We keep getting asked for a tracked robot that crawls along the bottom of reservoirs, canals and fish ponds and carries dredging gear. The buyers are small dredging contractors and the crews who look after those waters. They bolt on their own pump or cutter, up to 300 kg, so the frame should be open on top over at least 500 x 400 mm in the middle. They service it on the bank with hand tools.

It works in fresh water down to 30 m, IP68, in silt and among stones, with at least 120 mm free under the belly. With the full 300 kg it has to manage 30 degree banks, up or across, get over 100 mm ledges and do at least 2 km/h on the flat. It must also stay put on a bank if the power drops out. Supply comes from the shore through a tether: 380 V three-phase, and 3.9 kW is what we can count on. Crews will haul on that tether when the robot is stuck, and now and then lift the bare machine by it, so the conductors mustn't take that pull. Keep stones and weed out of the drives. It goes through a 1 m gate, so stay under that in width, under 1.4 m long without the trailing tether and under 650 mm high. Bare, it should weigh less than 160 kg for the crews' small hoists.

We'd build about 60 a year, to order. We're a small welding and machining shop, so no moulds or dies made just for this product, and assembly is by hand on the bench.

The designer's answer:

**What 300 kg on a 30 degree bank asks**

I allow 141 kg for the robot, so 441 kg laden. I size for dry weight, because the machine must also climb out of the water. Up the bank that is 441 x 9.81 x sin 30 = 2.16 kN, before track drag. Across the bank the lower track takes most of the same force from the side. With the centre of mass about 350 mm up, I put that at 1.65 kN. Depth adds 3 bar outside every dry space.

**Motors lengthwise, to leave the middle open**

Each track gets its own motor, so the robot steers by speed difference and can turn on the spot. A sealed motor with brake and encoder is 520 mm long. Two of them end to end across the robot need 1,040 mm, and even at the full 1 m width only 740 mm is left between two 130 mm tracks. So the motors lie lengthwise, 304 mm apart, each driving a right-angle reducer at the drive end, which I call the front although the robot travels idlers first. The top ring of the frame then stays open over 555 x 446 mm.

The price is weight at the drive end. I put the tool's four M8 threads towards the idlers, centred 90 mm behind the robot's middle, so that the tool balances the drives.

**Pull, speed and holding**

A 1.5 kW four-pole motor gives 9.9 N m. Through a 15:1 worm box at 82% that is about 120 N m at the sprocket. On a pitch radius of 68.8 mm it makes 1.75 kN per track, 3.5 kN in all, which leaves 1.3 kN for drag and the tool. Eight teeth of 54 mm at 100 r/min give 2.6 km/h, a little less with slip.

A self-locking worm would hold the bank by itself, but it is under 50% efficient. Even geared down to 2 km/h it would pull only about 2.7 kN. I take the better box and add a spring-applied 7 N m brake on each motor. Holding the laden robot asks 2,160 / 2 x 0.0688 / 15 = 5.0 N m, ignoring friction that helps.

The sprocket shaft is 420 stainless, 25 mm in the reducer and 35 mm under the sprocket. At the 220 N m peak its keys bear 81 and 120 MPa. A 6007 bearing sits next to the sprocket, in a housing centred on the reducer's own register, so no welded face sets the alignment.

**Tracks that follow stones**

Each side has four wheel stations. With four fixed axles, a stone under the middle would lift the whole side. So the outer two are fixed and the middle two hang on bell cranks that share one pin, with a bought coil-over damper between their upper ends. A wheel can rise 27 mm before its boss meets the beam, and the damper presses its partner down.

On a crest the middle pair carries a whole side, 1.08 kN a wheel. A skid turn there bends the 4 mm arm plates sideways to an estimated 300 MPa, so they are S355 and not the frame's S235.

Wheels, rollers and idlers are turned from HDPE, which doesn't rust and runs quietly on rubber. Twin discs leave a 70 mm gap for the track's guide lugs, 68 mm over their flanks. The idler slides 50 mm on a square stem, set by an M12 nut. Its 4.2 kN bears on the plastic with 4,200 / (50 x 18) = 4.7 MPa.

**Keeping 30 m of water out**

The motors are dry, in 102 mm aluminium tubes that the water cools. Every joint in their shells has its O-ring inboard of its screws. A spring-loaded compensator keeps the reducer oil 0.2 to 0.3 bar above the water, so the reducer's own seals see almost no depth. The motor's shaft seals then hold up to 3.3 bar and are rated for 5. Leak sensors in the motors and the junction pot cut the stop circuit, and a 70 °C switch on the core stops a motor that works too long in air.

**Frame and guards**

At 60 a year without dedicated tooling, the frame is sawn S235 tube and laser-cut plate, welded and powder coated. Most turned parts come from bar. Tubes that are closed at both ends have 6 mm holes so that they flood, drain and can be waxed inside.

The lower rails are 40 x 40 x 2. With 300 kg on the four sleeves, a rail sees 106 N m at the front sleeve. Net of the 16 mm holes that is 46 MPa. Gussets under the cross tubes hold the side beams square against the side load on a bank.

The guards carry no working load, so they are 1.5 mm DC01 with 0.8 mm perforated sheet behind. The 8.5 mm square holes stop stones and let water through to the drives.

Left open towards the middle and below, the front guard would let stones and weed in there. So a mesh in the guard drops over the upper halves of the motors and meets one on the frame round the lower halves, 4 mm off the tubes. Between the deck rails two 3 mm plates with 8 mm holes are welded in, one of them just under the oil compensators. A ledge above each axle housing narrows the way in through the guard's slot from about 30 mm to under 10.

**Tether and leads**

The tether's braid is potted in a cone in a stainless sleeve. A two-leg wire-rope bridle takes the pull to a lug on the top frame: 3.5 kN along, both tracks' rated pull, or 1.4 kN up, the bare robot. The bridle breaks at 17 kN. Behind the sleeve a splice parts the tether into three plugged tails, one to each motor and one to the junction pot. Each lead has its own key angle, so its plugs enter no other lead's socket.

**Building and servicing**

The frame is welded, reamed and coated first. Bogies, wheels and idlers follow, then each drive goes in as one tested, oil-filled unit. The saddle under each motor and the foot that it bolts to have crossed slots, so the saddle finds the motor and doesn't bend it. The pot, guards and tether come next, and the tracks go on last with the idlers drawn back. Fourteen M5 screws free both guards, and the tether's bridle is unbolted before the front one lifts off. Sixteen grease nipples want a gun after every dive.

**Check against the brief**

- Payload 300 kg: met at rest, with 46 of 235 MPa in the lower rails. With the tool dug in against both tracks' 3.5 kN, drive end first, each front sleeve is pressed down with 2.85 kN and each rear one pulled up with 1.4 kN. That makes 340 N m and 148 MPa, still under yield. The sleeves' welds under repeated digging and the driving loads on the arms are to be tested.
- 30 degree bank: pull straight up (3.5 of 2.16 kN) and holding (7 of 5.0 N m) are met. Grip, at least 0.58, balance, steering on the bank and the side beams' joints across it are to be tested. Bare, it should climb drive end first.
- 100 mm ledge: missed with the full load. I estimate 57 to 94 mm laden and about 160 mm bare, drive end first. The outer wheels must stand further apart, on longer side beams; how far has to be worked out and tried with 300 kg, and turning will take more pull.
- 2 km/h: met, about 2.5.
- 30 m, IP68: to be tested.
- Silt: to be tested, both the seals' wear and how far the tracks sink under 441 x 9.81 / (2 x 130 x 635) = 0.026 MPa.
- 380 V, 3.9 kW: two motors at 3.7 A draw 3.9 kW at a power factor of 0.8, and the two brakes add 30 W. That is slightly over at full load, before the inverters' own losses, so the inverters are set to a shared limit that holds the whole intake to 3.9 kW. If they lose 4%, the motors get 3,870 x 0.96 = 3,715 W of their 3,896, which takes the speed at full pull from 2.5 to about 2.4 km/h. The intake is to be measured.
- Tether pull kept off the conductors: to be pull-tested. The bridle takes the load only if the braid holds in its potting. Lifted by the tether, the robot hangs from one corner and tilts, so that lift is missed. For that it needs a removable sling on the top ring that takes the tether's pull above the bare centre of mass, and longer tails that then stay slack. The sling's legs, from the bare centre of mass, and the tails' length and a place for their slack have to be worked out. This sling, the longer side beams and the tails' new way are still missing from the model, and hold up the release.
- Stones and weed: met for stones of 10 mm and more, as no gap into the front guard is that wide: 8.5 mm in the mesh, 8 in the belly plates and 9.5 at the axle housings. Fine weed, and the cooling behind the mesh, have to be tested.
- Size: met. 890 mm wide, about 1,250 mm long over the tether sleeve and 566 mm high over the cable tie. The guards alone are 1,220 long and 520 high.
- Belly: met, 140 mm.
- Open top: met by the frame, 555 x 446 mm, but missed with the leads: the tether's tails cross its front part and must be clipped down the front posts instead. That way has to be laid out together with the slack for the sling. Below about 396 mm the motor tubes leave only 202 mm between them, 131 at the clips of their signal leads, with the junction pot in the front part. The tool's cradle must be shaped round them.
- Mass under 160 kg: met. I aimed at 120 kg; the piece list comes to just over 140.
- Service with hand tools: met for greasing, track tension, guards and wheels. New pressed bushes and stators need a workshop.
- 60 a year without dedicated moulds or dies: met for the pieces we make. Whether the bought track, motor cores and cable splice come from existing tools has to be asked of their makers.

The weakest spot is the deck rail under the reducer's pedestal. At a stalled track I estimate 347 MPa there locally, past the 235 MPa yield of S235, so this stays open. The deck rails need a wall thicker than 2 mm, or the inverters a torque limit below the 220 N m peak; which, and by how much, has to be worked out before release. There is no anode, so this is a fresh-water machine.

design.py (build123d, millimetres) builds the pieces and their assembly, and ends with product, the parts list, where each made piece names the folder of its shop programs. Its other words: bodies: what moves as one, the first standing still; joins: how the copies of a body hold; joints: a tree, each at 0 in the pose drawn; stops: copies that meet at the end of a range; loops: pins that close a linkage; couples: gears, screws, belts and cables; rolls: how it runs on the floor; springs: their two ends; cables: drawn only; order: each copy with the way it comes from, and how far; show: about six seconds of the product at work; along: threaded on before the wire is fixed; bends: pressed aside as the other moves; carries: the load of its use; yearly: how many are made in a year; spec: the ratings, loads, sizes and flows of such a product; drives: what moves each axis; tools: tool points with their payload. Part 1 of 5:

FILE: design.py
"""Tethered underwater tracked carrier for dredging. The drive end is +X; it travels idler end first, so -Y is its left."""
import math
from collections import namedtuple

from build123d import *


# ---------------------------------------------------------------- envelope
LENGTH, WIDTH, HEIGHT, CLEARANCE = 1220, 890, 520, 140
TRACK_W = 130
TRACK_Y = (WIDTH - TRACK_W) / 2
SIDES = {"left": -1, "right": 1}
Key = namedtuple("Key", "d w h depth length at")  # DIN 6885 A: its shaft, width, height, depth in the shaft, length, and the station of its middle
RivetNut = namedtuple("RivetNut", "d body length head head_t thread")
Terminal = namedtuple("Terminal", "hole palm t reach barrel bore")

# ---------------------------------------------------------------- frame
RAIL, WIDE, WALL, LIGHT_WALL, HEAVY_WALL = 40, 60, 2, 1.5, 3  # hollow sections 40 x 40 and 60 x 40
FRAME_Y, FRAME_REAR, FRAME_FRONT = 263, -280, 355
BEAM_TOP = 202  # top of the side beams and of the deck rails
BEAM_REAR, BEAM_FRONT = -325, 390
FLOOR_Z = BEAM_TOP + RAIL  # top of the cross tubes and lower rails
RAIL_Y = FRAME_Y - RAIL / 2
CROSS_Y, CAP_T = 392, 3  # ends of the front cross tube
TAIL_X, NOSE_X = -604, 604  # rails and deck end just behind the cages, which they back against a knock
BRACE_RISE = 133
CAGE_NUT = RivetNut(5, 7, 10, 10, 1, 5.5)  # as set
TOOL_X, TOOL_PITCH, TOOL_Z = -90, 200, 380  # the tool's cradle bolts to the lower rails, low and toward the idlers, against the weight of the drives
TOOL_NUT_D, TOOL_PAD_D, TOOL_PAD_T, TOOL_THREAD = 16, 30, 4, 20  # M8 sleeves, welded through both walls of the rail, with a pad for the cradle
DRAIN = 6  # every tube floods and drains, and is waxed inside through these holes
GUN_HOLE = 18  # under each beam, for the grease gun on the pivot's nipple
STUB_X, STUB_H = 270, 32
PLATE_T, HANGER_T = 4, 3  # arms, lug gussets and feet; hangers, roller brackets and the other gussets
HANGER_HOLE, HANGER_HOLE_Z, HANGER_HOLES_X = 10, 188, (-56, -30)  # from the front wheel, and mirrored about the rear one
BEAM_GUSSET, BEAM_GUSSET_NOSE = 45, 3  # under the cross tubes: they hold the side beams square against the tracks' side load
DECK_BARS_X = (458, NOSE_X - RAIL / 2)  # they tie the pedestals together against the tracks' pull
PEDESTAL_T, PEDESTAL_L, PEDESTAL_LEG, PEDESTAL_H, PEDESTAL_SLOT = 8, 140, 38, 106, 68
DECK_GUSSET_H = (128, 68)  # at the post and at the pedestal: it leads the track's pull past the deck rail's lap on the cross tube
DECK_CAP_PLAY, DECK_CAP_CORNER = 0.2, 4  # a cap in each deck rail's nose keeps its section square under the pedestal
SADDLE_X, SADDLE_T, SADDLE_W, SADDLE_DROP, LINER_T, LINER_SQUEEZE, LINER_W = 75, 10, 150, 12, 4, 1, 24
SADDLE_TRIM, SADDLE_BOLT_Y, SADDLE_BOLT_Z, SADDLE_FOOT_W = 6, 34, FLOOR_Z + 24, 102  # crossed slots let the saddle find the motor, 6 each way
BOND_X, BOND_Y, BOND_D, BOND_H = FRAME_FRONT - 20, 80, 14, 10  # the frame's earth bosses
STRAP_T, STRAP_W, STRAP_EAR, STRAP_BEND = 1.5, 20, 16, 2
TRAY_W, TRAY_T, TRAY_WINDOW, TRAY_WINDOW_R = 100, 3, (130, 60), 25
P_CLIP_LINING, P_CLIP_REACH, P_CLIP_T, POWER_D, SIGNAL_D = 2.3, 13.5, 1.6, 12, 10

# ---------------------------------------------------------------- cages
SHEET_T, SHEET_BEND, BORDER = 1.5, 2, 25  # the cages only guard
CAGE_Y = FRAME_Y + CAGE_NUT.head_t + SHEET_T  # the cages lie on the heads of the rivet nuts
CORNER_X, CORNER_Y, CORNER_Z = 120, 130, 135  # the drive cage's cut corners
CORNER_GAP, CORNER_BORDER = 1.3, 22
FLANGE_LAP, FLANGE_DROP, FLANGE_FOOT = 20, 12, 255  # the flanges that lie on the posts
WINDOW_REAR, SKIRT_REAR, SEAM_W = 383, 362, 1
AXLE_SLOT, SLOT_BORDER = 74, 15  # the drive cage drops over the axle housings
CAGE_SCREW_IN, CAGE_SCREW_Z, CAGE_HOLE, CAGE_SLOT = 10, (490, 420), 6.6, 11
SKIRT_SCREWS = [(440, 153), (575, 153)]
TAIL_SCREWS = [(-560, 215)]
MESH_T, MESH_PITCH, MESH_HOLE, MESH_LAP = 0.8, 10, 8.5, 14  # square perforation for fine mesh
INNER_Y = FRAME_Y - MESH_T - RAIL  # the rails inside the cages leave room for the mesh
MOTOR_GAP, BOND_HOLE, REAR_MESH_X = 4, 12, FRAME_FRONT + MESH_T + 1  # the drive cage's rear mesh drops in front of the sill mesh; the bonding leads' tags pass through the holes
BELLY_L, BELLY_T, BELLY_HOLE, BELLY_PITCH, BELLY_DROP = 110, 3, 8, 12, 5  # the rear plate lies so far under the front cross tube
LEDGE_W = 31.5  # over the pedestals, clear of the housing screws

# ---------------------------------------------------------------- track and wheels
BELT_T, TREAD_H, CORD, TRACK_PITCH = 12, 16, 5, 54  # the cords lie 5 inside the running face
GUIDE_ROOT, GUIDE_TIP, GUIDE_H, TOOTH_HOLE = (13, 34), (18, 32), 16, (28, 22)  # the lugs' flanks from the track's middle: they fill the gap between the discs
SIPES_Y, SIPE_W, SIPE_DEPTH = (27, 39, 51), 1.5, 2
TEETH, SPROCKET_X = 8, 515
PITCH_R = TEETH * TRACK_PITCH / (2 * math.pi)
ROOT_R = PITCH_R - CORD
TIP_R, TOOTH_ROOT, TOOTH_TIP, SPROCKET_W = 76, 20, 11, 18
TOOTH_LEAD, SPROCKET_WEB = 4.5, 6  # each side of a tooth tapers, and leads the track on
WHEEL_D, ROLLER_D, IDLER_D = 144, 124, 160
WHEEL_Z = BELT_T + TREAD_H + WHEEL_D / 2
FRONT_WHEEL, REAR_WHEEL, ROLLER, IDLER = (345, WHEEL_Z), (-290, WHEEL_Z), (222, 286), (-435, 270)
DISC_Y, DISC_W, DISC_WEB, DISC_RIM, IDLER_W = 35, 28, 16, 7, 24  # DISC_Y: a disc's inner face, from the track's middle
HUB_BARREL, HUB_BOSS, HUB_FLANGE, HUB_LOBE, HUB_SCREW_R, HUB_L, HUB_T = 28, 32, 50, 7.5, 27.5, 22.5, 5
PLAY = 0.2
HUB_NUT_D, HUB_NUT_L, HUB_NUT_HEAD = 7, 12, 14  # sleeve nuts pass through the web and seat on the hub, so the screws clamp metal
BOSS_D, BOSS_L, BOSS_WAIST, DISC_RECESS, SHIELD_GAP = 36, 76, 30, 37.5, 1  # each end of a boss runs in a recess of its disc, which keeps the mud off the seal
BUSH_BORE, BUSH_D, BUSH_L, BUSH_FLANGE_T, WHEEL_SEAL_D, WHEEL_SEAL_W = 18, 24, 20, 3, 30, 6  # flanged bushes to ISO 4379 F, pressed home in the seals' seats
THRUST_D, THRUST_W, AXLE_WAIST, WAIST_FILLET, END_FLOAT = 23, 4, 17, 1.5, 0.8
BUSH_Y = BOSS_L / 2 - WHEEL_SEAL_W - BUSH_L  # the axle's two thrust collars run between the bushes
AXLE_END_D, JOURNAL_FILLET, RUN_FIT, GROUND_FIT, PRESS_FIT = 14, 0.5, 0.08, 0.05, 0.02
SHOULDER_Y = BOSS_L / 2 + SHIELD_GAP  # from the track's middle
HUB_SUNK = SHOULDER_Y - DISC_Y
END_CAP_D, END_CAP_T, END_THREAD = 32, 3, 20
IDLER_BOSS, IDLER_BARREL, IDLER_WEB, IDLER_FLANGE, IDLER_SCREW_R = 38, 50, 18, 80, 34  # 4.2 kN bears on the polyethylene with 4.7 MPa

# ---------------------------------------------------------------- bogie
PIVOT = (8, BEAM_TOP - WIDE / 2)
ARM_REACH, ARM_DROP, ARM_PIN = 115, PIVOT[1] - WHEEL_Z, (108, 108)
ARM_LOBE, ARM_HEAD, ARM_FOOT = 24, 17, 28
PIVOT_D, PIVOT_BOSS_D, PIVOT_BOSS_L, PIVOT_PLAY = 22, 34, 41, 0.1
ARM_BUSH_D, ARM_BUSH_L, ARM_BUSH_T = 30, 6, 1.7  # greased bronze: 22 MPa in a laden skid turn with the strut bottomed, of the 60 that it bears
PIVOT_RING, PIVOT_CORD, PIVOT_GROOVE_W, PIVOT_GROOVE_DEPTH = 24, 1.5, 2.1, 1.1  # an O-ring shuts each joint between boss, bushes and caps
ARM_PITCH = ARM_BUSH_L + PIVOT_PLAY
ARM_NEAR = PIVOT_BOSS_L / 2 + PIVOT_PLAY + ARM_BUSH_T  # inner faces of an arm's two plates: the arms interleave
ARM_FAR = ARM_NEAR + ARM_PITCH
ARM_OUT = ARM_FAR + PLATE_T
WELD_PLAY = 0.4  # at each face of a welded arm
BUMP = math.degrees(math.atan2(ARM_DROP, ARM_REACH) - math.asin((WIDE + BOSS_WAIST) / 2 / math.hypot(ARM_REACH, ARM_DROP)))
STRUT_L, STRUT_D, EYE_W, STRUT_PIN_D, SEAT_D, SEAT_T = 2 * ARM_PIN[0], 28, 20, 12, 52, 4
SPRING_D, SPRING_WIRE, SPRING_TURNS, SPRING_FITTED = 52, 7, 8, 105
SPRING_END = STRUT_L - 28  # from the body's eye
SPRING_START = SPRING_END - SPRING_FITTED
ROD_D, PISTON_D, PISTON_L, ROD_GUIDE_L, STRUT_STROKE = 12, 22, 12, 16, 30
PILOT_L = 6
BODY_END = SPRING_END - PILOT_L - STRUT_STROKE  # the spring seat bottoms on it
PISTON_TOP = BODY_END - ROD_GUIDE_L

# ---------------------------------------------------------------- tensioner
GUIDE, GUIDE_REAR, GUIDE_FRONT = 45, -290, -145
GUIDE_Z = BEAM_TOP + GUIDE / 2
SLACKEN, TIGHTEN = 35, 15  # travel of the idler
BRIDGE_X, BRIDGE_T, BRIDGE_TOP, FORK_T, STEM_L = GUIDE_REAR - SLACKEN, 12, 284, 6, 145
STUD_Z, STUD_L, LUG_X, LUG_T, LUG_W = 268, 135, -282, 10, GUIDE
GUSSET_L, GUSSET_H, GUSSET_Y = 32, 30, 15  # behind the lug that takes the track's pull
NUT_H, STOP_NUT_H, THRUST_WASHER = 10.8, 14.4, (13, 24, 2.5)  # ISO 4032, ISO 7040, ISO 7089
NUT_ROOM = 1.2  # behind the lock nut, for the scatter of the welded lugs and for easing the nut; the track's pull keeps the washer on its lug
LUG_2_X = LUG_X + LUG_T + NUT_ROOM + 2 * NUT_H + THRUST_WASHER[2] + PLAY  # lock nut, tension nut and washer lie between the lugs

# ---------------------------------------------------------------- drive
DRIVE_Y, RATIO = 152, 15
BOX_HALF, BOX_W, BOX_TOP, BOX_CENTRES, BOX_FLANGE, BOX_HUB, BOX_FEET = 72, 103, 102, 63, 95, 112, (100, 85)  # size 63 worm reducer
BOX_SIDE, BOX_REGISTER, BOX_REGISTER_H, BOX_PCD, BOX_THREAD = 53, 80, 2.5, 95, 14  # its output face: register 80 h8, eight M8 on 95
FOOT_T, FOOT_HOLE, FOOT_GAP = 8, 8.5, 3  # it hangs on that face, with its feet clear of the frame
OIL_PORT_X, OIL_PORT, OIL_PORT_L = sum(DECK_BARS_X) / 2 - SPROCKET_X, 16, 14  # its drain port, M16 x 1.5, midway between the deck bars
COMPENSATOR_D, COMPENSATOR_L, COMPENSATOR_BORE, COMPENSATOR_STROKE = 70, 36, 60, 18  # it takes up the oil's growth, and keeps the reducer's seals at the water's pressure
SPROCKET = (SPROCKET_X, BEAM_TOP + FOOT_GAP + BOX_HALF)
MOTOR_X, MOTOR_Z = SPROCKET_X - BOX_FLANGE, SPROCKET[1] + BOX_CENTRES
B5_D, B5_SPIGOT, B5_PCD, B5_T, B5_SHAFT, B5_SHAFT_L = 200, 130, 165, 10, 24, 50  # IEC 90 B5 flange and shaft
B5_RING, RING_CORD, GROOVE_W, GROOVE_DEPTH = 136, 3, 4.15, 2.4  # O-ring grooves to ISO 3601
MOTOR_D, MOTOR_BORE, TUBE_BORE, MOTOR_L = 102, 96, 94, 520  # stations below run from the flange face toward the tail
TUBE_FROM, TUBE_TO, BAND_L, PLUG_L, PLUG_SCREW, PLUG_GROOVE, PLUG_FIT = 20, 383, 8, 25, 7, 17, 0.04
MOUTH_D, MOUTH_L, RAMP_L = 98, 11, 3.5  # the screw holes lie in a mouth wider than the O-ring, which a 16 degree ramp then squeezes
STACK_FROM, STACK_L, STATOR_D, STATOR_BORE, WINDING_L, AIR_GAP = 88, 220, 95, 56, 32, 0.35
SHRINK_FIT = 0.096  # still tight at 100 C, and the core's thermal switch opens at 70
SLOT_W, SLOT_DEPTH, LOCK_SLOTS, DRAIN_SLOT = 8.5, 3.5, (30, 150), 270  # along the stator's back: two key it, the lowest drains the front room and carries its leads
LOCK_T, LOCK_ARC, LOCK_TAB_W, LOCK_TAB_L = 2, 270, 8, 4
STRIP_L, STRIP_W, STRIP_T, STRIP_BLOCK, STRIP_BLOCK_AT = 60, 6, 1, 4.5, 258  # a leak strip lies on the floor of each winding room, 3.5 below the winding
SHIELD_FROM, CAN_FROM, CAN_END_T = TUBE_TO - PLUG_L - LOCK_TAB_L, TUBE_TO + BAND_L, 12
CAN_BORE = MOTOR_BORE + 0.1  # the can lines up no bearing, and slides off by hand
FRONT_BEARING_Z, REAR_BEARING_Z, LEAD_R, LEAD_D = 20, SHIELD_FROM + 2, 37, 10
BRAKE_Z, BRAKE_D, BRAKE_L, BRAKE_PILOT, BRAKE_PCD, BRAKE_BORE = 422, 80, 35, 60, 72, 14
ENCODER_Z = BRAKE_Z + BRAKE_L
B6205, B6204, B6007 = (25, 33.6, 52, 15), (20, 28.6, 47, 14), (35, 43.6, 62, 14)  # bore, inner ring, outside, width
SEAL_W, WAVE_H = 7, 2.2
HOUSING_Y, HOUSING_END, HOUSING_FLANGE, HOUSING_D, HOUSING_BORE, HOUSING_HEAD, HEAD_FROM = DRIVE_Y + BOX_SIDE, 340, 110, 62, 52, 76, 294
INNER_SEAL, INNER_SEAL_Y, OUTER_SEAL, OUTER_SEAL_Y, AXLE_BEARING_Y, NIPPLE_Y = (30, 47), 212, (40, 68), 325, 309, 301
SHAFT_D, SHAFT_FILLET, HUB_FROM, HUB_TO, SPROCKET_HUB, SPROCKET_CAP_D, SPROCKET_CAP_T = 25, 0.8, 333, 383, 54, 46, 4
MOTOR_KEY, BRAKE_KEY = Key(B5_SHAFT, 8, 7, 4, 32, -31), Key(BRAKE_BORE, 5, 5, 3, 16, BRAKE_Z + 12)
LONG_KEY, SPROCKET_KEY = Key(SHAFT_D, 8, 7, 4, 80, DRIVE_Y), Key(B6007[0], 10, 8, 5, 45, (HUB_FROM + HUB_TO) / 2)  # 81 and 120 MPa on their flanks at 220 N m
CLIP_D, CLIP_T, CLIP_GROOVE, CLIP_PLAY = 33, 1.5, 1.6, 0.15  # DIN 471

# ---------------------------------------------------------------- junction pot and plugs
POT_X, POT_D, POT_BORE, POT_WAIST, POT_H, POT_FLOOR, POT_RIM, LID_T = 190, 122, 88, 98, 64, 12, 8, 10
POT_RING, POT_SCREW_R = 93, 56
BOARD_L, BOARD_W, BOARD_T, BOARD_SCREWS, SPACER_H, HEADER_X, HEADER_Y = 64, 48, 1.6, (56, 40), 6, 21, 19
SOCKET_R, SOCKET_THREAD, SOCKET_D, SOCKET_L, SOCKET_WELL, CONNECTOR_L = 22, 16, 20, 20, 13, 60
COUPLER, COUPLER_R = (12, 10, 24), 31
CODES = {"left power": 165, "right power": 150, "left signal": 120, "right signal": 90, "tether": 60}  # degrees between a port's two keys: no plug enters another port, or its own turned round
EARTH_TAG, BOND_TAG = Terminal(4.3, 8, 1.6, 14, 4.2, 2.6), Terminal(5.3, 9.5, 1.7, 18, 5.5, 3.8)

# ---------------------------------------------------------------- tether
TETHER_Y, TETHER_D, TETHER_SLOPE = -231, 15, 30
SLEEVE_AT, SLEEVE_D, SLEEVE_COLLAR, SLEEVE_L, COLLAR_L, SLEEVE_SCREW_AT = (532, 544), 27, 42, 114, 14, 56
CONE_D, CONE_L = 24, 48  # the tether's aramid braid is opened out and potted in this cone
TOW_AT, TOW_T, TOW_R, TOW_FOOT = (325, 531), 8, 11, (-50, 18)  # the tow lug, above the post
ROPE_D, ROPE_Y, FERRULE_D, FERRULE_L, FORK_W = 4, 16, 8, 10, 17
ROPE_PLAY, FERRULE_SEAT, KEEPER_AT, KEEPER_W, KEEPER_T = 0.5, 5, 19, 4.6, 0.3
SPLICE_X, SPLICE_Z, SPLICE_L, SPLICE_D, SPLICE_TAB = 468, 549, 42, 27, 44
TAB_Z, TAB_T, TIE_X, TIE_W, CLAMP_ALONG = 536, 3, 430, 4.8, 200

PITCH = {3: 0.5, 4: 0.7, 5: 0.8, 6: 1, 8: 1.25, 10: 1.5, 12: 1.75, 16: 1.5, 20: 1.5}
CLEAR = {3: 3.4, 4: 4.5, 5: 5.5, 8: 9, 10: 11, 12: 13}
WASHER = {5: (5.3, 10, 1), 10: (10.5, 20, 2)}  # ISO 7089
TOOTHED = {5: (5.3, 10, 0.6), 8: (8.4, 15, 0.8)}  # DIN 6798 A
SPRUNG = {4: (4.1, 7.6, 0.9), 5: (5.1, 9.2, 1.2)}  # DIN 127 B
UP = (Align.CENTER, Align.CENTER, Align.MIN)
DOWN = (Align.CENTER, Align.CENTER, Align.MAX)


# ================================================================ helpers
Drilled = namedtuple("Drilled", "at along d depth tap blind", defaults=(False, False))
Tube = namedtuple("Tube", "w h wall length holes mitre", defaults=(0,))
Fold = namedtuple("Fold", "start heading t steps")  # steps: a straight's length, or (angle, inner radius)


def polar(r, degrees):
    return (r * math.cos(math.radians(degrees)), r * math.sin(math.radians(degrees)))


def circle_of(r, count, start=0):
    return [polar(r, start + 360 * k / count) for k in range(count)]


def corners(a, b):
    return [(i * a / 2, j * b / 2) for i in (-1, 1) for j in (-1, 1)]


def across(x, y, z, way=-1):
    """Local z along Y, local x along X; with way = -1 local x and y are the product's x and z."""
    return Plane((x, y, z), x_dir=(1, 0, 0), z_dir=(0, way, 0)).location


def along(x, y, z, way=1):
    """Local z along X, local y up."""
    return Plane((x, y, z), x_dir=(0, way, 0), z_dir=(way, 0, 0)).location


def facing(at, way):
    return Plane(at, z_dir=way).location


def core_drill(d):
    return round(d - PITCH[d], 2) if d < 3 else math.ceil(round(10 * (d - PITCH[d]), 1)) / 10


def drilled_depth(hole):
    return hole.depth + 3 * PITCH[hole.d] if hole.tap and hole.blind else hole.depth


def cutters(holes):
    """The room of each drilled hole; a blind thread has its core hole and the drill's point below it."""
    out = []
    for hole in holes:
        r, deep = hole.d / 2, drilled_depth(hole)
        core = core_drill(hole.d) / 2 if hole.tap else r
        floor = [(core, hole.depth), (core, deep)] * hole.tap + [(0, deep + 0.6 * core)] if hole.blind else [(0, deep)]
        out.append(turned([(0, -0.5), (r, -0.5), (r, hole.depth), *floor]).moved(facing(hole.at, hole.along)))
    return out


def section(*points):
    """A half section as (r, z); a third number chamfers that corner."""
    out = []
    for k, (r, z, *size) in enumerate(points):
        for a, b, *_ in (points[k - 1], points[(k + 1) % len(points)]) if size else ():
            f = size[0] / math.hypot(a - r, b - z)
            out.append((r + (a - r) * f, z + (b - z) * f))
        out += [] if size else [(r, z)]
    return out


def turned(half_section, holes=(), fillets=()):
    """fillets: corners of the section to round, as (r, z, radius)."""
    with BuildPart() as part:
        with BuildSketch(Plane.XZ) as half:
            Polygon(*half_section, align=None)
            for r, z, radius in fillets:
                fillet(half.vertices().sort_by_distance((r, z, 0))[0], radius)
        revolve(axis=Axis.Z)
        if holes:
            add(cutters(holes), mode=Mode.SUBTRACT)
    return part.part


def keyway(key):
    """Its floor in a shaft along z, on the side of +x."""
    with BuildSketch(Plane.YZ.offset(key.d / 2 - key.depth)) as floor:
        with Locations((0, key.at)):
            SlotOverall(key.length, key.w, rotation=90)
    return floor.sketch


def hub_depth(key):
    """From the axis to the floor of the hub's keyway."""
    return key.d / 2 + key.h - key.depth + 0.3


def ring(bore, d, length, edge=0.3):
    return section((bore / 2, 0), (d / 2, 0, edge), (d / 2, length, edge), (bore / 2, length))


def outline(points):
    """A flat outline as (x, y); a third number rounds that corner."""
    with BuildSketch() as flat:
        Polygon(*[p[:2] for p in (points if area(points) > 0 else points[::-1])], align=None)
        for x, y, *radius in points:
            if radius:
                fillet(flat.vertices().sort_by_distance((x, y, 0))[0], radius[0])
    return flat.sketch


def area(points):
    return sum(a[0] * b[1] - b[0] * a[1] for a, b in zip(points, points[1:] + points[:1])) / 2


def inset(points, distance):
    """A polygon with every edge moved inward; distance may be a list, one for the edge that starts at each point."""
    way, lines = math.copysign(1, area(points)), []
    for k, (a, b) in enumerate(zip(points, points[1:] + points[:1])):
        nx, ny = way * (a[1] - b[1]) / math.dist(a, b), way * (b[0] - a[0]) / math.dist(a, b)
        lines.append((nx, ny, nx * a[0] + ny * a[1] + (distance[k] if isinstance(distance, list) else distance)))
    return [((c * q - b * r) / (a * q - b * p), (a * r - c * p) / (a * q - b * p)) for (a, b, c), (p, q, r) in zip(lines[-1:] + lines, lines)]


def plate(points, t, holes=(), windows=()):
    """A flat piece on z = 0, with round holes (x, y, d) and windows."""
    with BuildPart() as part:
        with BuildSketch():
            add(outline(points))
            for x, y, d in holes:
                with Locations((x, y)):
                    Circle(d / 2, mode=Mode.SUBTRACT)
            for window in windows:
                add(outline(window), mode=Mode.SUBTRACT)
        extrude(amount=t)
    return part.part


def box_outline(x0, y0, x1, y1, *radius):
    return [(x0, y0, *radius), (x1, y0, *radius), (x1, y1, *radius), (x0, y1, *radius)]


def fold_stations(fold):
    """Where the underside of a folded strip is, and where it heads, before each step and after the last."""
    at, heading = Vector(*fold.start), fold.heading
    out = [(at, heading)]
    for step in fold.steps:
        if isinstance(step, tuple):
            angle, r = step
            centre = at + Vector(*polar(r + fold.t if angle > 0 else -r, heading + 90))
            at, heading = centre + (at - centre).rotate(Axis.Z, angle), heading + angle
        else:
            at = at + Vector(*polar(step, heading))
        out.append((at, heading))
    return out


def fold_section(fold):
    stations = fold_stations(fold)
    with BuildSketch() as flat:
        with BuildLine():
            for lift in (0, fold.t):
                points = [at + Vector(*polar(lift, heading + 90)) for at, heading in stations]
                for step, a, b, (_, heading) in zip(fold.steps, points, points[1:], stations):
                    TangentArc(a, b, tangent=polar(1, heading)) if isinstance(step, tuple) else Line(a, b)
            for at, heading in (stations[0], stations[-1]):
                Line(at, at + Vector(*polar(fold.t, heading + 90)))
        make_face()
    return flat.sketch


def channel(width, depth, t, r):
    """A U about the y axis, with the outside of its web on y = 0 and its legs toward +y."""
    return Fold((-width / 2, depth), -90, t, [depth - r - t, (90, r), width - 2 * (r + t), (90, r), depth - r - t])


def omega(r, drop):
    """A strap over a round of radius r at the origin, with its ears on y = -drop."""
    leg, half = drop - STRAP_BEND - STRAP_T, r + STRAP_T + STRAP_BEND + STRAP_EAR
    return Fold((-half, -drop), 0, STRAP_T, [STRAP_EAR, (90, STRAP_BEND), leg, (-180, r), leg, (90, STRAP_BEND), STRAP_EAR])


def ear_x(r):
    return r + STRAP_T + STRAP_BEND + STRAP_EAR / 2


# ================================================================ frame tubes, along z from 0
def drains(h, *stations, way=-1):
    return [Drilled((0, way * h / 2, z), (0, -way, 0), DRAIN, 5) for z in stations]


def nut_holes(w, spots, ways=(1,)):
    return [Drilled((way * w / 2, y, z), (-way, 0, 0), CAGE_NUT.body, 5) for y, z in spots for way in ways]


FRAME_L = FRAME_FRONT - FRAME_REAR
GUIDE_Y = TRACK_Y - GUIDE / 2
DECK_RAIL_FROM = FRAME_FRONT - WIDE
BEAM_GUSSETS_X = (FRAME_REAR + WIDE - 2 * WALL, FRAME_FRONT - WIDE + 2 * WALL)  # at the edge of each cross tube's flat, next to its inner web
TOP_RAIL = Tube(RAIL, RAIL, WALL, FRAME_L - RAIL, nut_holes(RAIL, [(CAGE_SCREW_Z[0] - HEIGHT + RAIL / 2, z - RAIL / 2) for z in (CAGE_SCREW_IN, FRAME_L - CAGE_SCREW_IN)]) + drains(RAIL, (FRAME_L - RAIL) / 2), 45)
TOP_CROSS = Tube(RAIL, RAIL, LIGHT_WALL, 2 * RAIL_Y, drains(RAIL, RAIL_Y, way=1), 45)
POST = Tube(WIDE, RAIL, LIGHT_WALL, HEIGHT - RAIL - FLOOR_Z, [Drilled((WIDE / 2 - CAGE_SCREW_IN, way * RAIL / 2, CAGE_SCREW_Z[1] - FLOOR_Z), (0, -way, 0), CAGE_NUT.body, 5) for way in (-1, 1)] + [Drilled((WIDE / 2, 0, 10), (-1, 0, 0), DRAIN, 5)])
FRONT_CROSS = Tube(WIDE, RAIL, WALL, 2 * CROSS_Y, drains(RAIL, CROSS_Y - 300, CROSS_Y + 300, way=1))
REAR_CROSS = Tube(WIDE, RAIL, WALL, 2 * GUIDE_Y, drains(RAIL, GUIDE_Y - 300, GUIDE_Y + 300, way=1))
TOOL_NUTS_X = (TOOL_X - TOOL_PITCH / 2, TOOL_X + TOOL_PITCH / 2)
LOWER_RAIL = Tube(RAIL, RAIL, WALL, FRAME_L - 2 * WIDE, drains(RAIL, 60, FRAME_L - 2 * WIDE - 60) + [Drilled((0, RAIL / 2, x - FRAME_REAR - WIDE), (0, -1, 0), TOOL_NUT_D, RAIL + 1) for x in TOOL_NUTS_X])
SADDLE_BAR = Tube(RAIL, RAIL, LIGHT_WALL, 2 * (FRAME_Y - RAIL), drains(RAIL, FRAME_Y - RAIL, way=1))
REAR_RAIL = Tube(RAIL, RAIL, LIGHT_WALL, FRAME_REAR - TAIL_X, nut_holes(RAIL, [(z - BEAM_TOP - RAIL / 2, x - TAIL_X) for x, z in TAIL_SCREWS], (-1, 1)))
REAR_BAR = Tube(RAIL, RAIL, LIGHT_WALL, 2 * INNER_Y, drains(RAIL, INNER_Y, way=1))
BRACE = Tube(RAIL, RAIL, LIGHT_WALL, BRACE_RISE * math.sqrt(2), [Drilled((-RAIL / 2, 0, BRACE_RISE), (1, 0, 0), DRAIN, 5)], 45)
DECK_RAIL = Tube(RAIL, WIDE, WALL, NOSE_X - DECK_RAIL_FROM, nut_holes(RAIL, [(z - BEAM_TOP + WIDE / 2, x - DECK_RAIL_FROM) for x, z in SKIRT_SCREWS], (-1, 1)))
SIDE_BEAM = Tube(RAIL, WIDE, WALL, BEAM_FRONT - BEAM_REAR, [Drilled((RAIL / 2, 0, PIVOT[0] - BEAM_REAR), (-1, 0, 0), PIVOT_BOSS_D, RAIL + 1), Drilled((0, -WIDE / 2, PIVOT[0] - BEAM_REAR), (0, 1, 0), GUN_HOLE, 5)])
STUB = Tube(RAIL, RAIL, LIGHT_WALL, STUB_H, [Drilled((RAIL / 2, 0, 10), (-1, 0, 0), DRAIN, 5)])
GUIDE_TUBE = Tube(GUIDE, GUIDE, WALL, GUIDE_FRONT - GUIDE_REAR, [])
FORK_STEM = Tube(RAIL, RAIL, HEAVY_WALL, STEM_L, [])


def sawn(tube):
    with BuildPart() as part:
        with BuildSketch(Plane.XY.offset(-tube.w)):
            RectangleRounded(tube.w, tube.h, 2 * tube.wall)
            RectangleRounded(tube.w - 2 * tube.wall, tube.h - 2 * tube.wall, tube.wall, mode=Mode.SUBTRACT)
        extrude(amount=tube.length + 2 * tube.w)
        slope = math.tan(math.radians(tube.mitre))
        split(bisect_by=Plane((0, 0, 0), z_dir=(slope, 0, 1)))
        split(bisect_by=Plane((0, 0, tube.length), z_dir=(slope, 0, -1)))
        if tube.holes:
            add(cutters(tube.holes), mode=Mode.SUBTRACT)
    return part.part


def make_top_rail():
    return sawn(TOP_RAIL)


def make_top_cross_rail():
    return sawn(TOP_CROSS)


def make_post():
    return sawn(POST)


def make_front_cross_tube():
    return sawn(FRONT_CROSS)


def make_rear_cross_tube():
    return sawn(REAR_CROSS)


def make_lower_rail():
    return sawn(LOWER_RAIL)


def make_saddle_bar():
    return sawn(SADDLE_BAR)


def make_rear_rail():
    return sawn(REAR_RAIL)


def make_rear_bar():
    return sawn(REAR_BAR)


def make_brace():
    return sawn(BRACE)


def make_deck_rail():
    return sawn(DECK_RAIL)


def make_side_beam():
    return sawn(SIDE_BEAM)


def make_beam_stub():
    return sawn(STUB)


def make_guide_tube():
    return sawn(GUIDE_TUBE)


def make_fork_stem():
    return sawn(FORK_STEM)


# ================================================================ frame plates
BOSS_HOLE = BOSS_D + 0.3
PEDESTAL, AXLE_H = channel(PEDESTAL_L, PEDESTAL_LEG, PEDESTAL_T, 10), SPROCKET[1] - BEAM_TOP
BOX_SCREWS = circle_of(BOX_PCD / 2, 8, 22.5)
SLOT_SCREWS = BOX_SCREWS[1:3]  # these two lie in the pedestal's slot, and hold the housing while the drive is lifted in
PEDESTAL_SCREWS = [p for p in BOX_SCREWS if p not in SLOT_SCREWS]
PEDESTAL_HOLES = [Drilled((x, 0, AXLE_H + z), (0, 1, 0), CLEAR[8], PEDESTAL_T + 1) for x, z in PEDESTAL_SCREWS]
SADDLE_R = MOTOR_D / 2 + LINER_T - LINER_SQUEEZE
MOTOR_STRAP = omega(SADDLE_R, SADDLE_DROP)
SADDLE_TAPS = [Drilled((way * ear_x(SADDLE_R), -SADDLE_DROP, SADDLE_T / 2), (0, -1, 0), 5, 14, True, True) for way in (-1, 1)]
POT_FEET = circle_of(POT_SCREW_R, 4, 45)
SADDLE_SLOT = CLEAR[8] + 2 * SADDLE_TRIM
TOOL_TAP, BOND_TAP = Drilled((0, 0, TOOL_PAD_T), (0, 0, -1), 8, TOOL_THREAD, True), Drilled((0, 0, BOND_H), (0, 0, -1), 5, BOND_H, True)
TOOL_NUT_R, TOOL_NUT_END, TOOL_THREAD_END = TOOL_NUT_D / 2 - 0.1, -RAIL - 2, TOOL_PAD_T - TOOL_THREAD
TOOL_NUT_SECTION = section((CLEAR[8] / 2, TOOL_NUT_END), (TOOL_NUT_R, TOOL_NUT_END, 0.5), (TOOL_NUT_R, 0), (TOOL_PAD_D / 2, 0), (TOOL_PAD_D / 2, TOOL_PAD_T, 0.5), (TOOL_TAP.d / 2, TOOL_PAD_T), (TOOL_TAP.d / 2, TOOL_THREAD_END), (CLEAR[8] / 2, TOOL_THREAD_END - 0.3))
EARTH_BOSS_SECTION = ring(BOND_TAP.d, BOND_D, BOND_H)


def make_tool_nut():
    return turned(TOOL_NUT_SECTION)


def make_earth_boss():
    return turned(EARTH_BOSS_SECTION)


def make_cross_tube_cap():
    return plate(box_outline(1 - WIDE / 2, 1 - RAIL / 2, WIDE / 2 - 1, RAIL / 2 - 1, 3), CAP_T)


def make_stub_cap():
    return plate(box_outline(1 - RAIL / 2, 1 - RAIL / 2, RAIL / 2 - 1, RAIL / 2 - 1, 3), CAP_T)


def make_deck_cap():
    """It stands on the rail's lower wall; its cut corners let the rail drain."""
    a, b, cut = RAIL / 2 - DECK_RAIL.wall - DECK_CAP_PLAY, WIDE / 2 - DECK_RAIL.wall - DECK_CAP_PLAY, DECK_CAP_CORNER
    half = [(a - cut, -b), (a, cut - b), (a, b - cut), (a - cut, b)]
    return plate(half + [(-x, -y) for x, y in half], CAP_T)


def make_deck_gusset():
    """From the front cross tube to the pedestal's rear leg, on the deck rail."""
    length, (at_post, at_pedestal) = SPROCKET_X - PEDESTAL_L / 2 - FRAME_FRONT, DECK_GUSSET_H
    return plate([(0, 0), (length, 0), (length, at_pedestal), (0, at_post)], HANGER_T)


def make_beam_gusset():
    """About the corner between an inner hanger and the underside of a cross tube."""
    return plate([(0, 0), (0, -BEAM_GUSSET), (BEAM_GUSSET_NOSE, -BEAM_GUSSET), (BEAM_GUSSET, -BEAM_GUSSET_NOSE), (BEAM_GUSSET, 0)], HANGER_T)


def hanger_holes(way):
    """For the wheel's boss, and for two plug welds to the beam."""
    return [(0, 0, BOSS_HOLE)] + [(way * x, HANGER_HOLE_Z - WHEEL_Z - 5 * (way < 0), HANGER_HOLE) for x in HANGER_HOLES_X]


def make_front_hanger():
    """About the front wheel's axle; it lies on the side of the beam and stops short of its corner."""
    top, low = BEAM_TOP - WHEEL_Z - 4, BEAM_TOP - WIDE - WHEEL_Z + 8
    return plate([(-175, top, 3), (-175, low, 3), (-62, low, 30), (-24, -ARM_FOOT, 22), (30, -ARM_FOOT, 22), (76, 56, 25), (55, top, 10)], HANGER_T, hanger_holes(1))


def make_rear_hanger():
    top, low = BEAM_TOP - WHEEL_Z - 8, BEAM_TOP - WIDE - WHEEL_Z + 8
    return plate([(-30, top, 3), (-30, -ARM_FOOT, 26), (24, -ARM_FOOT, 22), (56, low, 25), (110, low, 3), (110, top, 3)], HANGER_T, hanger_holes(-1))


def make_roller_bracket():
    """The waist of the roller's boss is laid into it."""
    foot = BEAM_TOP - ROLLER[1]
    with BuildPart() as bracket:
        with BuildSketch():
            add(outline([(-24, foot), (24, foot), (24, 6, 5), (-24, 6, 5)]))
            SlotCenterPoint((0, BOSS_WAIST), (0, 0), BOSS_WAIST + 0.3, mode=Mode.SUBTRACT)
        extrude(amount=HANGER_T)
    return bracket.part


def make_tension_lug():
    foot = BEAM_TOP + GUIDE - STUD_Z
    return plate([(-LUG_W / 2, foot), (LUG_W / 2, foot), (LUG_W / 2, 16, 12), (-LUG_W / 2, 16, 12)], LUG_T, [(0, 0, CLEAR[12] + 1)])


def make_lug_gusset():
    return plate([(0, 0), (GUSSET_L, 0), (GUSSET_L, 5), (5, GUSSET_H), (0, GUSSET_H)], PLATE_T)


def make_tow_lug():
    """About its hole."""
    foot, (back, front) = HEIGHT - TOW_AT[1], TOW_FOOT
    return plate([(back, foot), (front, foot), (TOW_R, TOW_R, 9), (-TOW_R, TOW_R, 12), (back, foot + 4)], TOW_T, [(0, 0, CLEAR[8])])


def make_axle_pedestal():
    """The axle housing drops into its slot."""
    with BuildPart() as pedestal:
        extrude(fold_section(PEDESTAL), PEDESTAL_H, dir=(0, 0, 1))
        with BuildSketch(Plane.XZ):
            with Locations((0, AXLE_H + PEDESTAL_H / 2)):
                SlotCenterToCenter(PEDESTAL_H, PEDESTAL_SLOT, rotation=90)
        extrude(amount=-PEDESTAL_T, mode=Mode.SUBTRACT)
        add(cutters(PEDESTAL_HOLES), mode=Mode.SUBTRACT)
    return pedestal.part


def make_motor_saddle():
    """About the motor's axis; its slots give the height."""
    foot, half, heel = FLOOR_Z + SADDLE_TRIM - MOTOR_Z, SADDLE_W / 2, SADDLE_FOOT_W / 2 - 4
    with BuildPart() as saddle:
        with BuildSketch():
            add(outline([(-heel, foot, 3), (heel, foot, 3), (half, -SADDLE_DROP - 26, 10), (half, -SADDLE_DROP), (-half, -SADDLE_DROP), (-half, -SADDLE_DROP - 26, 10)]))
            Circle(SADDLE_R, mode=Mode.SUBTRACT)
            with Locations(*[(way * SADDLE_BOLT_Y, SADDLE_BOLT_Z - MOTOR_Z) for way in (-1, 1)]):
                SlotOverall(SADDLE_SLOT, CLEAR[8], rotation=90, mode=Mode.SUBTRACT)
        extrude(amount=SADDLE_T)
        add(cutters(SADDLE_TAPS), mode=Mode.SUBTRACT)
    return saddle.part


def make_saddle_foot():
    """About the middle of its bolts; its slots give the side."""
    foot, half = FLOOR_Z - SADDLE_BOLT_Z, SADDLE_FOOT_W / 2
    with BuildPart() as part:
        with BuildSketch():
            add(outline([(-half, foot), (half, foot), (half, 12, 8), (-half, 12, 8)]))
            with Locations((-SADDLE_BOLT_Y, 0), (SADDLE_BOLT_Y, 0)):
                SlotOverall(SADDLE_SLOT, CLEAR[8], mode=Mode.SUBTRACT)
        extrude(amount=PLATE_T)
    return part.part


def strap(fold, r, width):
    with BuildPart() as part:
        extrude(fold_section(fold), width / 2, dir=(0, 0, 1), both=True)
        with BuildSketch(Plane.XZ):
            with Locations((-ear_x(r), 0), (ear_x(r), 0)):
                Circle(CLEAR[5] / 2)
        extrude(amount=r + 1, mode=Mode.SUBTRACT)
    return part.part


def make_motor_strap():
    return strap(MOTOR_STRAP, SADDLE_R, STRAP_W)


def make_saddle_liner():
    with BuildPart() as liner:
        Cylinder(SADDLE_R, LINER_W)
        Cylinder(SADDLE_R - LINER_T, LINER_W, mode=Mode.SUBTRACT)
    return liner.part


def make_pot_tray():
    """About the junction pot; it spans from the saddle bar to the front cross tube."""
    x0, x1, half = SADDLE_X + RAIL / 2 - 8 - POT_X, FRAME_FRONT - WIDE + 12 - POT_X, TRAY_W / 2
    a, b = TRAY_WINDOW[0] / 2, TRAY_WINDOW[1] / 2
    return plate([(x0, -20, 4), (-half, -half, 10), (half, -half, 10), (x1, -20, 4), (x1, 20, 4), (half, half, 10), (-half, half, 10), (x0, 20, 4)], TRAY_T, [(*p, CLEAR[5]) for p in POT_FEET], [box_outline(-a, -b, a, b, TRAY_WINDOW_R)])


# ================================================================ cages, in the product's own frame
NOSE, TAIL, LID_Z = LENGTH / 2, -LENGTH / 2, HEIGHT - SHEET_T
OUTER_BEND = SHEET_BEND + SHEET_T
DRIVE_FLANGE, REAR_FLANGE = FRAME_FRONT - FLANGE_LAP, FRAME_REAR + FLANGE_LAP
DRIVE_WALL = Fold((DRIVE_FLANGE, -CAGE_Y), 0, SHEET_T, [NOSE - DRIVE_FLANGE - OUTER_BEND, (90, SHEET_BEND), 2 * (CAGE_Y - OUTER_BEND), (90, SHEET_BEND), NOSE - DRIVE_FLANGE - OUTER_BEND])
REAR_WALL = Fold((REAR_FLANGE, CAGE_Y), 180, SHEET_T, [REAR_FLANGE - TAIL - OUTER_BEND, (90, SHEET_BEND), 2 * (CAGE_Y - OUTER_BEND), (90, SHEET_BEND), REAR_FLANGE - TAIL - OUTER_BEND])
DRIVE_SIDE = [(WINDOW_REAR - BORDER, CLEARANCE), (NOSE, CLEARANCE), (NOSE, HEIGHT - CORNER_Z), (NOSE - CORNER_X, HEIGHT), (WINDOW_REAR - BORDER, HEIGHT)]
DRIVE_FRONT = [(-CAGE_Y, CLEARANCE), (CAGE_Y, CLEARANCE), (CAGE_Y, HEIGHT - CORNER_Z), (CAGE_Y - CORNER_Y, HEIGHT), (CORNER_Y - CAGE_Y, HEIGHT), (-CAGE_Y, HEIGHT - CORNER_Z)]
DRIVE_TOP = [(FRAME_FRONT, -CAGE_Y), (NOSE - CORNER_X, -CAGE_Y), (NOSE, CORNER_Y - CAGE_Y), (NOSE, CAGE_Y - CORNER_Y), (NOSE - CORNER_X, CAGE_Y), (FRAME_FRONT, CAGE_Y)]
REAR_SIDE = box_outline(TAIL, BEAM_TOP, FRAME_REAR, HEIGHT)
REAR_END = box_outline(-CAGE_Y, BEAM_TOP, CAGE_Y, HEIGHT)
REAR_TOP = box_outline(TAIL, -CAGE_Y, FRAME_REAR, CAGE_Y)
DRIVE_FLANGE_SCREWS = [(FRAME_FRONT - CAGE_SCREW_IN, z) for z in CAGE_SCREW_Z]
REAR_FLANGE_SCREWS = [(FRAME_REAR + CAGE_SCREW_IN, z) for z in CAGE_SCREW_Z]


def round_the_axle(points, margin):
    """The side's outline with the axle slot let into its lower edge."""
    half, low = AXLE_SLOT / 2 + margin, points[0][1]
    return [points[0], (SPROCKET_X - half, low), (SPROCKET_X - half, SPROCKET[1] + half), (SPROCKET_X + half, SPROCKET[1] + half), (SPROCKET_X + half, low), *points[1:]]


def corner_plane(way):
    """On the outside of a cut corner, with its origin in the middle of the upper edge and z pointing out."""
    a, b, c = Vector(NOSE - CORNER_X, way * CAGE_Y, HEIGHT), Vector(NOSE, way * (CAGE_Y - CORNER_Y), HEIGHT), Vector(NOSE, way * CAGE_Y, HEIGHT - CORNER_Z)
    plane = Plane((a + b) / 2, x_dir=(a - b) * way, z_dir=(1 / CORNER_X, way / CORNER_Y, 1 / CORNER_Z))
    return plane, [(p.X, p.Y) for p in map(plane.to_local_coords, (a, b, c))]


CORNER = corner_plane(-1)[1]
DRIVE_SIDE_WINDOW = round_the_axle(inset(DRIVE_SIDE, BORDER), SLOT_BORDER)
CORNER_WINDOW = inset(CORNER, CORNER_BORDER)


def make_drive_cage_wall():
    slope_side, slope_front = inset(DRIVE_SIDE, [0, -1, CORNER_GAP, 0, 0])[2:4], inset(DRIVE_FRONT, [0, -1, CORNER_GAP, 0, CORNER_GAP, -1])[2:]
    knee = HEIGHT - CORNER_Z - 2  # the bends end below the corner plates
    with BuildPart() as wall:
        extrude(fold_section(DRIVE_WALL).moved(Pos(0, 0, CLEARANCE)), LID_Z - CLEARANCE, dir=(0, 0, 1))
        with BuildSketch(Plane.XZ):
            add(outline(DRIVE_SIDE_WINDOW))
            add(outline(box_outline(SPROCKET_X - AXLE_SLOT / 2, 0, SPROCKET_X + AXLE_SLOT / 2, SPROCKET[1] + AXLE_SLOT / 2)))
            add(outline(box_outline(0, 0, SKIRT_REAR, FLANGE_FOOT)))
            add(outline(box_outline(0, HEIGHT - FLANGE_DROP, FRAME_FRONT, HEIGHT)))
            with Locations(*DRIVE_FLANGE_SCREWS, *SKIRT_SCREWS):
                SlotOverall(CAGE_SLOT, CAGE_HOLE)
        extrude(amount=CAGE_Y, both=True, mode=Mode.SUBTRACT)
        for way in (-1, 1):
            with BuildSketch(Plane.XZ.offset(way * (CAGE_Y - OUTER_BEND))):
                add(outline([*slope_side, (NOSE + 1, HEIGHT)]))
                add(outline(box_outline(NOSE - OUTER_BEND, knee, NOSE + 1, HEIGHT)))
            extrude(amount=way * OUTER_BEND, mode=Mode.SUBTRACT)
        with BuildSketch(Plane.YZ.offset(NOSE - OUTER_BEND)):
            add(outline(inset(DRIVE_FRONT, BORDER)))
            add(outline(box_outline(-SEAM_W / 2, 0, SEAM_W / 2, CLEARANCE + BORDER - 5)))  # the seam in the lower border, welded shut from behind
            add(outline([*slope_front[:2], (CAGE_Y + 1, HEIGHT)]))
            add(outline([*slope_front[2:], (-CAGE_Y - 1, HEIGHT)]))
        extrude(amount=OUTER_BEND, mode=Mode.SUBTRACT)
    return wall.part


def make_rear_cage_wall():
    with BuildPart() as wall:
        extrude(fold_section(REAR_WALL).moved(Pos(0, 0, BEAM_TOP)), LID_Z - BEAM_TOP, dir=(0, 0, 1))
        with BuildSketch(Plane.XZ):
            add(outline(inset(REAR_SIDE, BORDER)))
            add(outline(box_outline(FRAME_REAR - 7, 0, 0, FLANGE_FOOT)))
            add(outline(box_outline(FRAME_REAR, HEIGHT - FLANGE_DROP, 0, HEIGHT)))
            with Locations(*REAR_FLANGE_SCREWS, *TAIL_SCREWS):
                SlotOverall(CAGE_SLOT, CAGE_HOLE)
        extrude(amount=CAGE_Y, both=True, mode=Mode.SUBTRACT)
        with BuildSketch(Plane.YZ.offset(TAIL)):
            add(outline(inset(REAR_END, BORDER)))
        extrude(amount=SHEET_T, mode=Mode.SUBTRACT)
    return wall.part


def make_drive_cage_top():
    return plate(inset(DRIVE_TOP, [0, CORNER_GAP, 0, CORNER_GAP, 0, 0]), SHEET_T, windows=[inset(DRIVE_TOP, BORDER)])

def make_rear_cage_top():
    return plate([(*p, OUTER_BEND) if p[0] == TAIL else p for p in REAR_TOP], SHEET_T, windows=[inset(REAR_TOP, BORDER)])


def make_cage_corner():
    """Turned over, it fits the other corner."""
    return plate([(*CORNER[0], 1), (*CORNER[1], 1), (*CORNER[2], 4)], SHEET_T, windows=[CORNER_WINDOW])


Mesh = namedtuple("Mesh", "edge window screws", defaults=((),))
SKIRT_LAP = BORDER - 3  # the side meshes reach down between cage and rail, under the screws


def mesh_behind(face):
    return Mesh(inset(face, BORDER - MESH_LAP), inset(face, BORDER))


DRIVE_SIDE_MESH = Mesh(round_the_axle(inset(DRIVE_SIDE, [BORDER - SKIRT_LAP] + [BORDER - MESH_LAP] * 4), 0), DRIVE_SIDE_WINDOW, SKIRT_SCREWS)
REAR_SIDE_MESH = Mesh(inset(REAR_SIDE, [BORDER - SKIRT_LAP] + [BORDER - MESH_LAP] * 3), inset(REAR_SIDE, BORDER), TAIL_SCREWS)
DRIVE_FRONT_MESH, DRIVE_TOP_MESH, REAR_END_MESH, REAR_TOP_MESH = map(mesh_behind, (DRIVE_FRONT, DRIVE_TOP, REAR_END, REAR_TOP))
CORNER_MESH = Mesh(inset(CORNER, CORNER_BORDER - MESH_LAP + 2), CORNER_WINDOW)


def round_the_motors(way):
    """The upper (1) or the lower (-1) halves of the openings round both motors, from +Y to -Y."""
    half = [polar(MOTOR_D / 2 + MOTOR_GAP, angle) for angle in range(0, 181, 15)]
    return [(y + a, MOTOR_Z + way * b) for y in (DRIVE_Y, -DRIVE_Y) for a, b in half]


REAR_MESH_Y, SILL_Y = CAGE_Y - SHEET_T, FRAME_Y - RAIL + MESH_LAP
BETWEEN_MOTORS, OVER_MOTORS = DRIVE_Y - MOTOR_D / 2 - MOTOR_GAP - 9, MOTOR_Z + MOTOR_D / 2 + MOTOR_GAP + 10
REAR_WINDOW_Y, REAR_WINDOW_TOP = FRAME_Y - RAIL - 8, HEIGHT - RAIL - 2
DRIVE_REAR_MESH = Mesh([(-REAR_MESH_Y, MOTOR_Z), *round_the_motors(1)[::-1], (REAR_MESH_Y, MOTOR_Z), (REAR_MESH_Y, LID_Z), (-REAR_MESH_Y, LID_Z)],
                       [(-BETWEEN_MOTORS, MOTOR_Z + 10), (BETWEEN_MOTORS, MOTOR_Z + 10), (BETWEEN_MOTORS, OVER_MOTORS), (REAR_WINDOW_Y, OVER_MOTORS), (REAR_WINDOW_Y, REAR_WINDOW_TOP),
                        (-REAR_WINDOW_Y, REAR_WINDOW_TOP), (-REAR_WINDOW_Y, OVER_MOTORS), (-BETWEEN_MOTORS, OVER_MOTORS)])
SILL_MESH = Mesh([(-SILL_Y, FLOOR_Z - MESH_LAP), (SILL_Y, FLOOR_Z - MESH_LAP), (SILL_Y, MOTOR_Z), *round_the_motors(-1), (-SILL_Y, MOTOR_Z)],
                 box_outline(-BETWEEN_MOTORS, FLOOR_Z + 26, BETWEEN_MOTORS, MOTOR_Z - 10), [(way * BOND_Y, FLOOR_Z + BOND_H + 3) for way in (-1, 1)])


def mesh_cells(mesh):
    """The middles of the holes: every point of the grid that lies in the window."""
    edges = list(zip(mesh.window, mesh.window[1:] + mesh.window[:1]))
    rows = []
    for values in zip(*mesh.window):
        count = math.ceil((max(values) - min(values)) / MESH_PITCH - 0.1)
        rows.append([round((max(values) + min(values)) / 2) + (k - (count - 1) / 2) * MESH_PITCH for k in range(count)])
    return [(x, y) for y in rows[1] for x in rows[0] if sum((a[1] > y) != (b[1] > y) and x < a[0] + (y - a[1]) * (b[0] - a[0]) / (b[1] - a[1]) for a, b in edges) % 2]


def perforated(mesh, d=CAGE_HOLE):
    h = MESH_HOLE / 2
    holes = [Wire.make_polygon(box_outline(x - h, y - h, x + h, y + h)) for x, y in mesh_cells(mesh)]
    holes += [Wire.make_circle(d / 2, Plane((x, y, 0))) for x, y in mesh.screws]
    with BuildPart() as panel:
        extrude(Face(Wire.make_polygon(mesh.edge), holes), MESH_T, dir=(0, 0, 1), clean=False)
    return panel.part


def make_drive_side_mesh():
    return perforated(DRIVE_SIDE_MESH)


def make_drive_front_mesh():
    return perforated(DRIVE_FRONT_MESH)


def make_drive_top_mesh():
    return perforated(DRIVE_TOP_MESH)


def make_corner_mesh():
    return perforated(CORNER_MESH)


def make_rear_side_mesh():
    return perforated(REAR_SIDE_MESH)


def make_rear_end_mesh():
    return perforated(REAR_END_MESH)


def make_rear_top_mesh():
    return perforated(REAR_TOP_MESH)


def make_drive_rear_mesh():
    """It drops over the motors with the drive cage."""
    return perforated(DRIVE_REAR_MESH)


def make_sill_mesh():
    """On the frame, under the motors; the drives are lowered into it."""
    return perforated(SILL_MESH, BOND_HOLE)


def make_belly_plate():
    """It closes the deck between the rails."""
    holes = [Wire.make_circle(BELLY_HOLE / 2, Plane((i * BELLY_PITCH, j * BELLY_PITCH, 0))) for i in range(-3, 4) for j in range(-17, 18)]
    with BuildPart() as panel:
        extrude(Face(Wire.make_polygon(box_outline(-BELLY_L / 2, -INNER_Y, BELLY_L / 2, INNER_Y)), holes), BELLY_T, dir=(0, 0, 1), clean=False)
    return panel.part


def make_axle_ledge():
    """In the drive cage, over the pedestal's open top."""
    return plate(box_outline(-PEDESTAL_L / 2, -LEDGE_W / 2, PEDESTAL_L / 2, LEDGE_W / 2), SHEET_T)


# ================================================================ wheels
def end_taps(half, d=8, depth=END_THREAD):
    return [Drilled((0, 0, way * half), (0, 0, -way), d, depth, True, True) for way in (1, -1)]


def disc_section(d):
    r, recess = HUB_BARREL / 2, DISC_RECESS / 2
    return section((r, HUB_SUNK), (recess, HUB_SUNK), (recess, 0), (d / 2, 0, 1.5), (d / 2, DISC_W, 1.5), (d / 2 - DISC_RIM + 2, DISC_W), (d / 2 - DISC_RIM, DISC_WEB), (r, DISC_WEB, 0.5))


def disc_windows(d):
    """Three kidney windows between the hub's lobes: radius, width, angle."""
    return (d / 2 - 20, 16, 40) if d > ROLLER_D else (d / 2 - 17, 18, 55)


HUB_SCREWS, IDLER_SCREWS, HUB_NUT_HOLE, HUB_NUT_SEAT = circle_of(HUB_SCREW_R, 3, 90), circle_of(IDLER_SCREW_R, 3, 90), HUB_NUT_D + 0.2, HUB_NUT_HEAD + 0.5
AXLE_HALF = DISC_Y + HUB_L - 0.5
BUSH_STOP_Y, WAIST_Y = BUSH_Y + BUSH_L - BUSH_FLANGE_T, RAIL / 2 + 0.5  # the waist meets the beam at full bump
BUSH_SEATS = [(WHEEL_SEAL_D / 2, BOSS_L / 2, 0.5), (WHEEL_SEAL_D / 2, BUSH_STOP_Y), (BUSH_D / 2, BUSH_STOP_Y, 0.5), (BUSH_D / 2, -BUSH_STOP_Y, 0.5), (WHEEL_SEAL_D / 2, -BUSH_STOP_Y), (WHEEL_SEAL_D / 2, -BOSS_L / 2, 0.5)]
BOSS_SECTION = section((BOSS_D / 2, -BOSS_L / 2, 0.5), (BOSS_D / 2, -WAIST_Y), (BOSS_WAIST / 2, -WAIST_Y), (BOSS_WAIST / 2, WAIST_Y), (BOSS_D / 2, WAIST_Y), (BOSS_D / 2, BOSS_L / 2, 0.5), *BUSH_SEATS)
# Grease goes in between the collars, runs along the bushes' grooves, lifts the seals' outward lips and flushes the gaps beyond them
BOSS_NIPPLE = Drilled((BOSS_WAIST / 2, 0, 0), (-1, 0, 0), 6, (BOSS_WAIST - BUSH_D) / 2 + 1, True)
JOURNAL_R, AXLE_END_R, THRUST_Y = (BUSH_BORE - GROUND_FIT) / 2, AXLE_END_D / 2 - 0.025, BUSH_Y - END_FLOAT / 2
COLLARS_Y = THRUST_Y - THRUST_W
JOURNAL = [(AXLE_WAIST / 2, COLLARS_Y), (THRUST_D / 2, COLLARS_Y), (THRUST_D / 2, THRUST_Y, 0.3), (JOURNAL_R, THRUST_Y), (JOURNAL_R, SHOULDER_Y, 0.5)]
JOURNALS = [(r, -z, *edge) for r, z, *edge in JOURNAL[::-1]] + JOURNAL
JOURNAL_FILLETS = [(JOURNAL_R, way * THRUST_Y, JOURNAL_FILLET) for way in (-1, 1)]
WAIST_FILLETS = [(AXLE_WAIST / 2, way * COLLARS_Y, WAIST_FILLET) for way in (-1, 1)]
AXLE_SECTION = section((0, -AXLE_HALF), (AXLE_END_R, -AXLE_HALF, 0.8), (AXLE_END_R, -SHOULDER_Y), *JOURNALS, (AXLE_END_R, SHOULDER_Y), (AXLE_END_R, AXLE_HALF, 0.8), (0, AXLE_HALF))
IDLER_AXLE_SECTION = section((0, -SHOULDER_Y), *JOURNALS, (0, SHOULDER_Y))
HUB_SECTION = section((AXLE_END_D / 2, HUB_SUNK, 0.3), (HUB_BARREL / 2 - 0.05, HUB_SUNK, 0.5), (HUB_BARREL / 2 - 0.05, DISC_WEB), (HUB_SCREW_R + HUB_LOBE + 1, DISC_WEB), (HUB_SCREW_R + HUB_LOBE + 1, DISC_WEB + HUB_T), (HUB_BOSS / 2, DISC_WEB + HUB_T), (HUB_BOSS / 2, HUB_L, 0.5), (AXLE_END_D / 2, HUB_L, 0.5))
END_CAP_SECTION, PIVOT_CAP_SECTION, SPROCKET_CAP_SECTION = (section((CLEAR[8] / 2, 0), (d / 2, 0), (d / 2, t, 1), (CLEAR[8] / 2, t)) for d, t in ((END_CAP_D, END_CAP_T), (PIVOT_BOSS_D, END_CAP_T), (SPROCKET_CAP_D, SPROCKET_CAP_T)))
IDLER_DISH, IDLER_FACE, IDLER_CONE = IDLER_D / 2 - 14, IDLER_WEB / 2 + HUB_T, 8
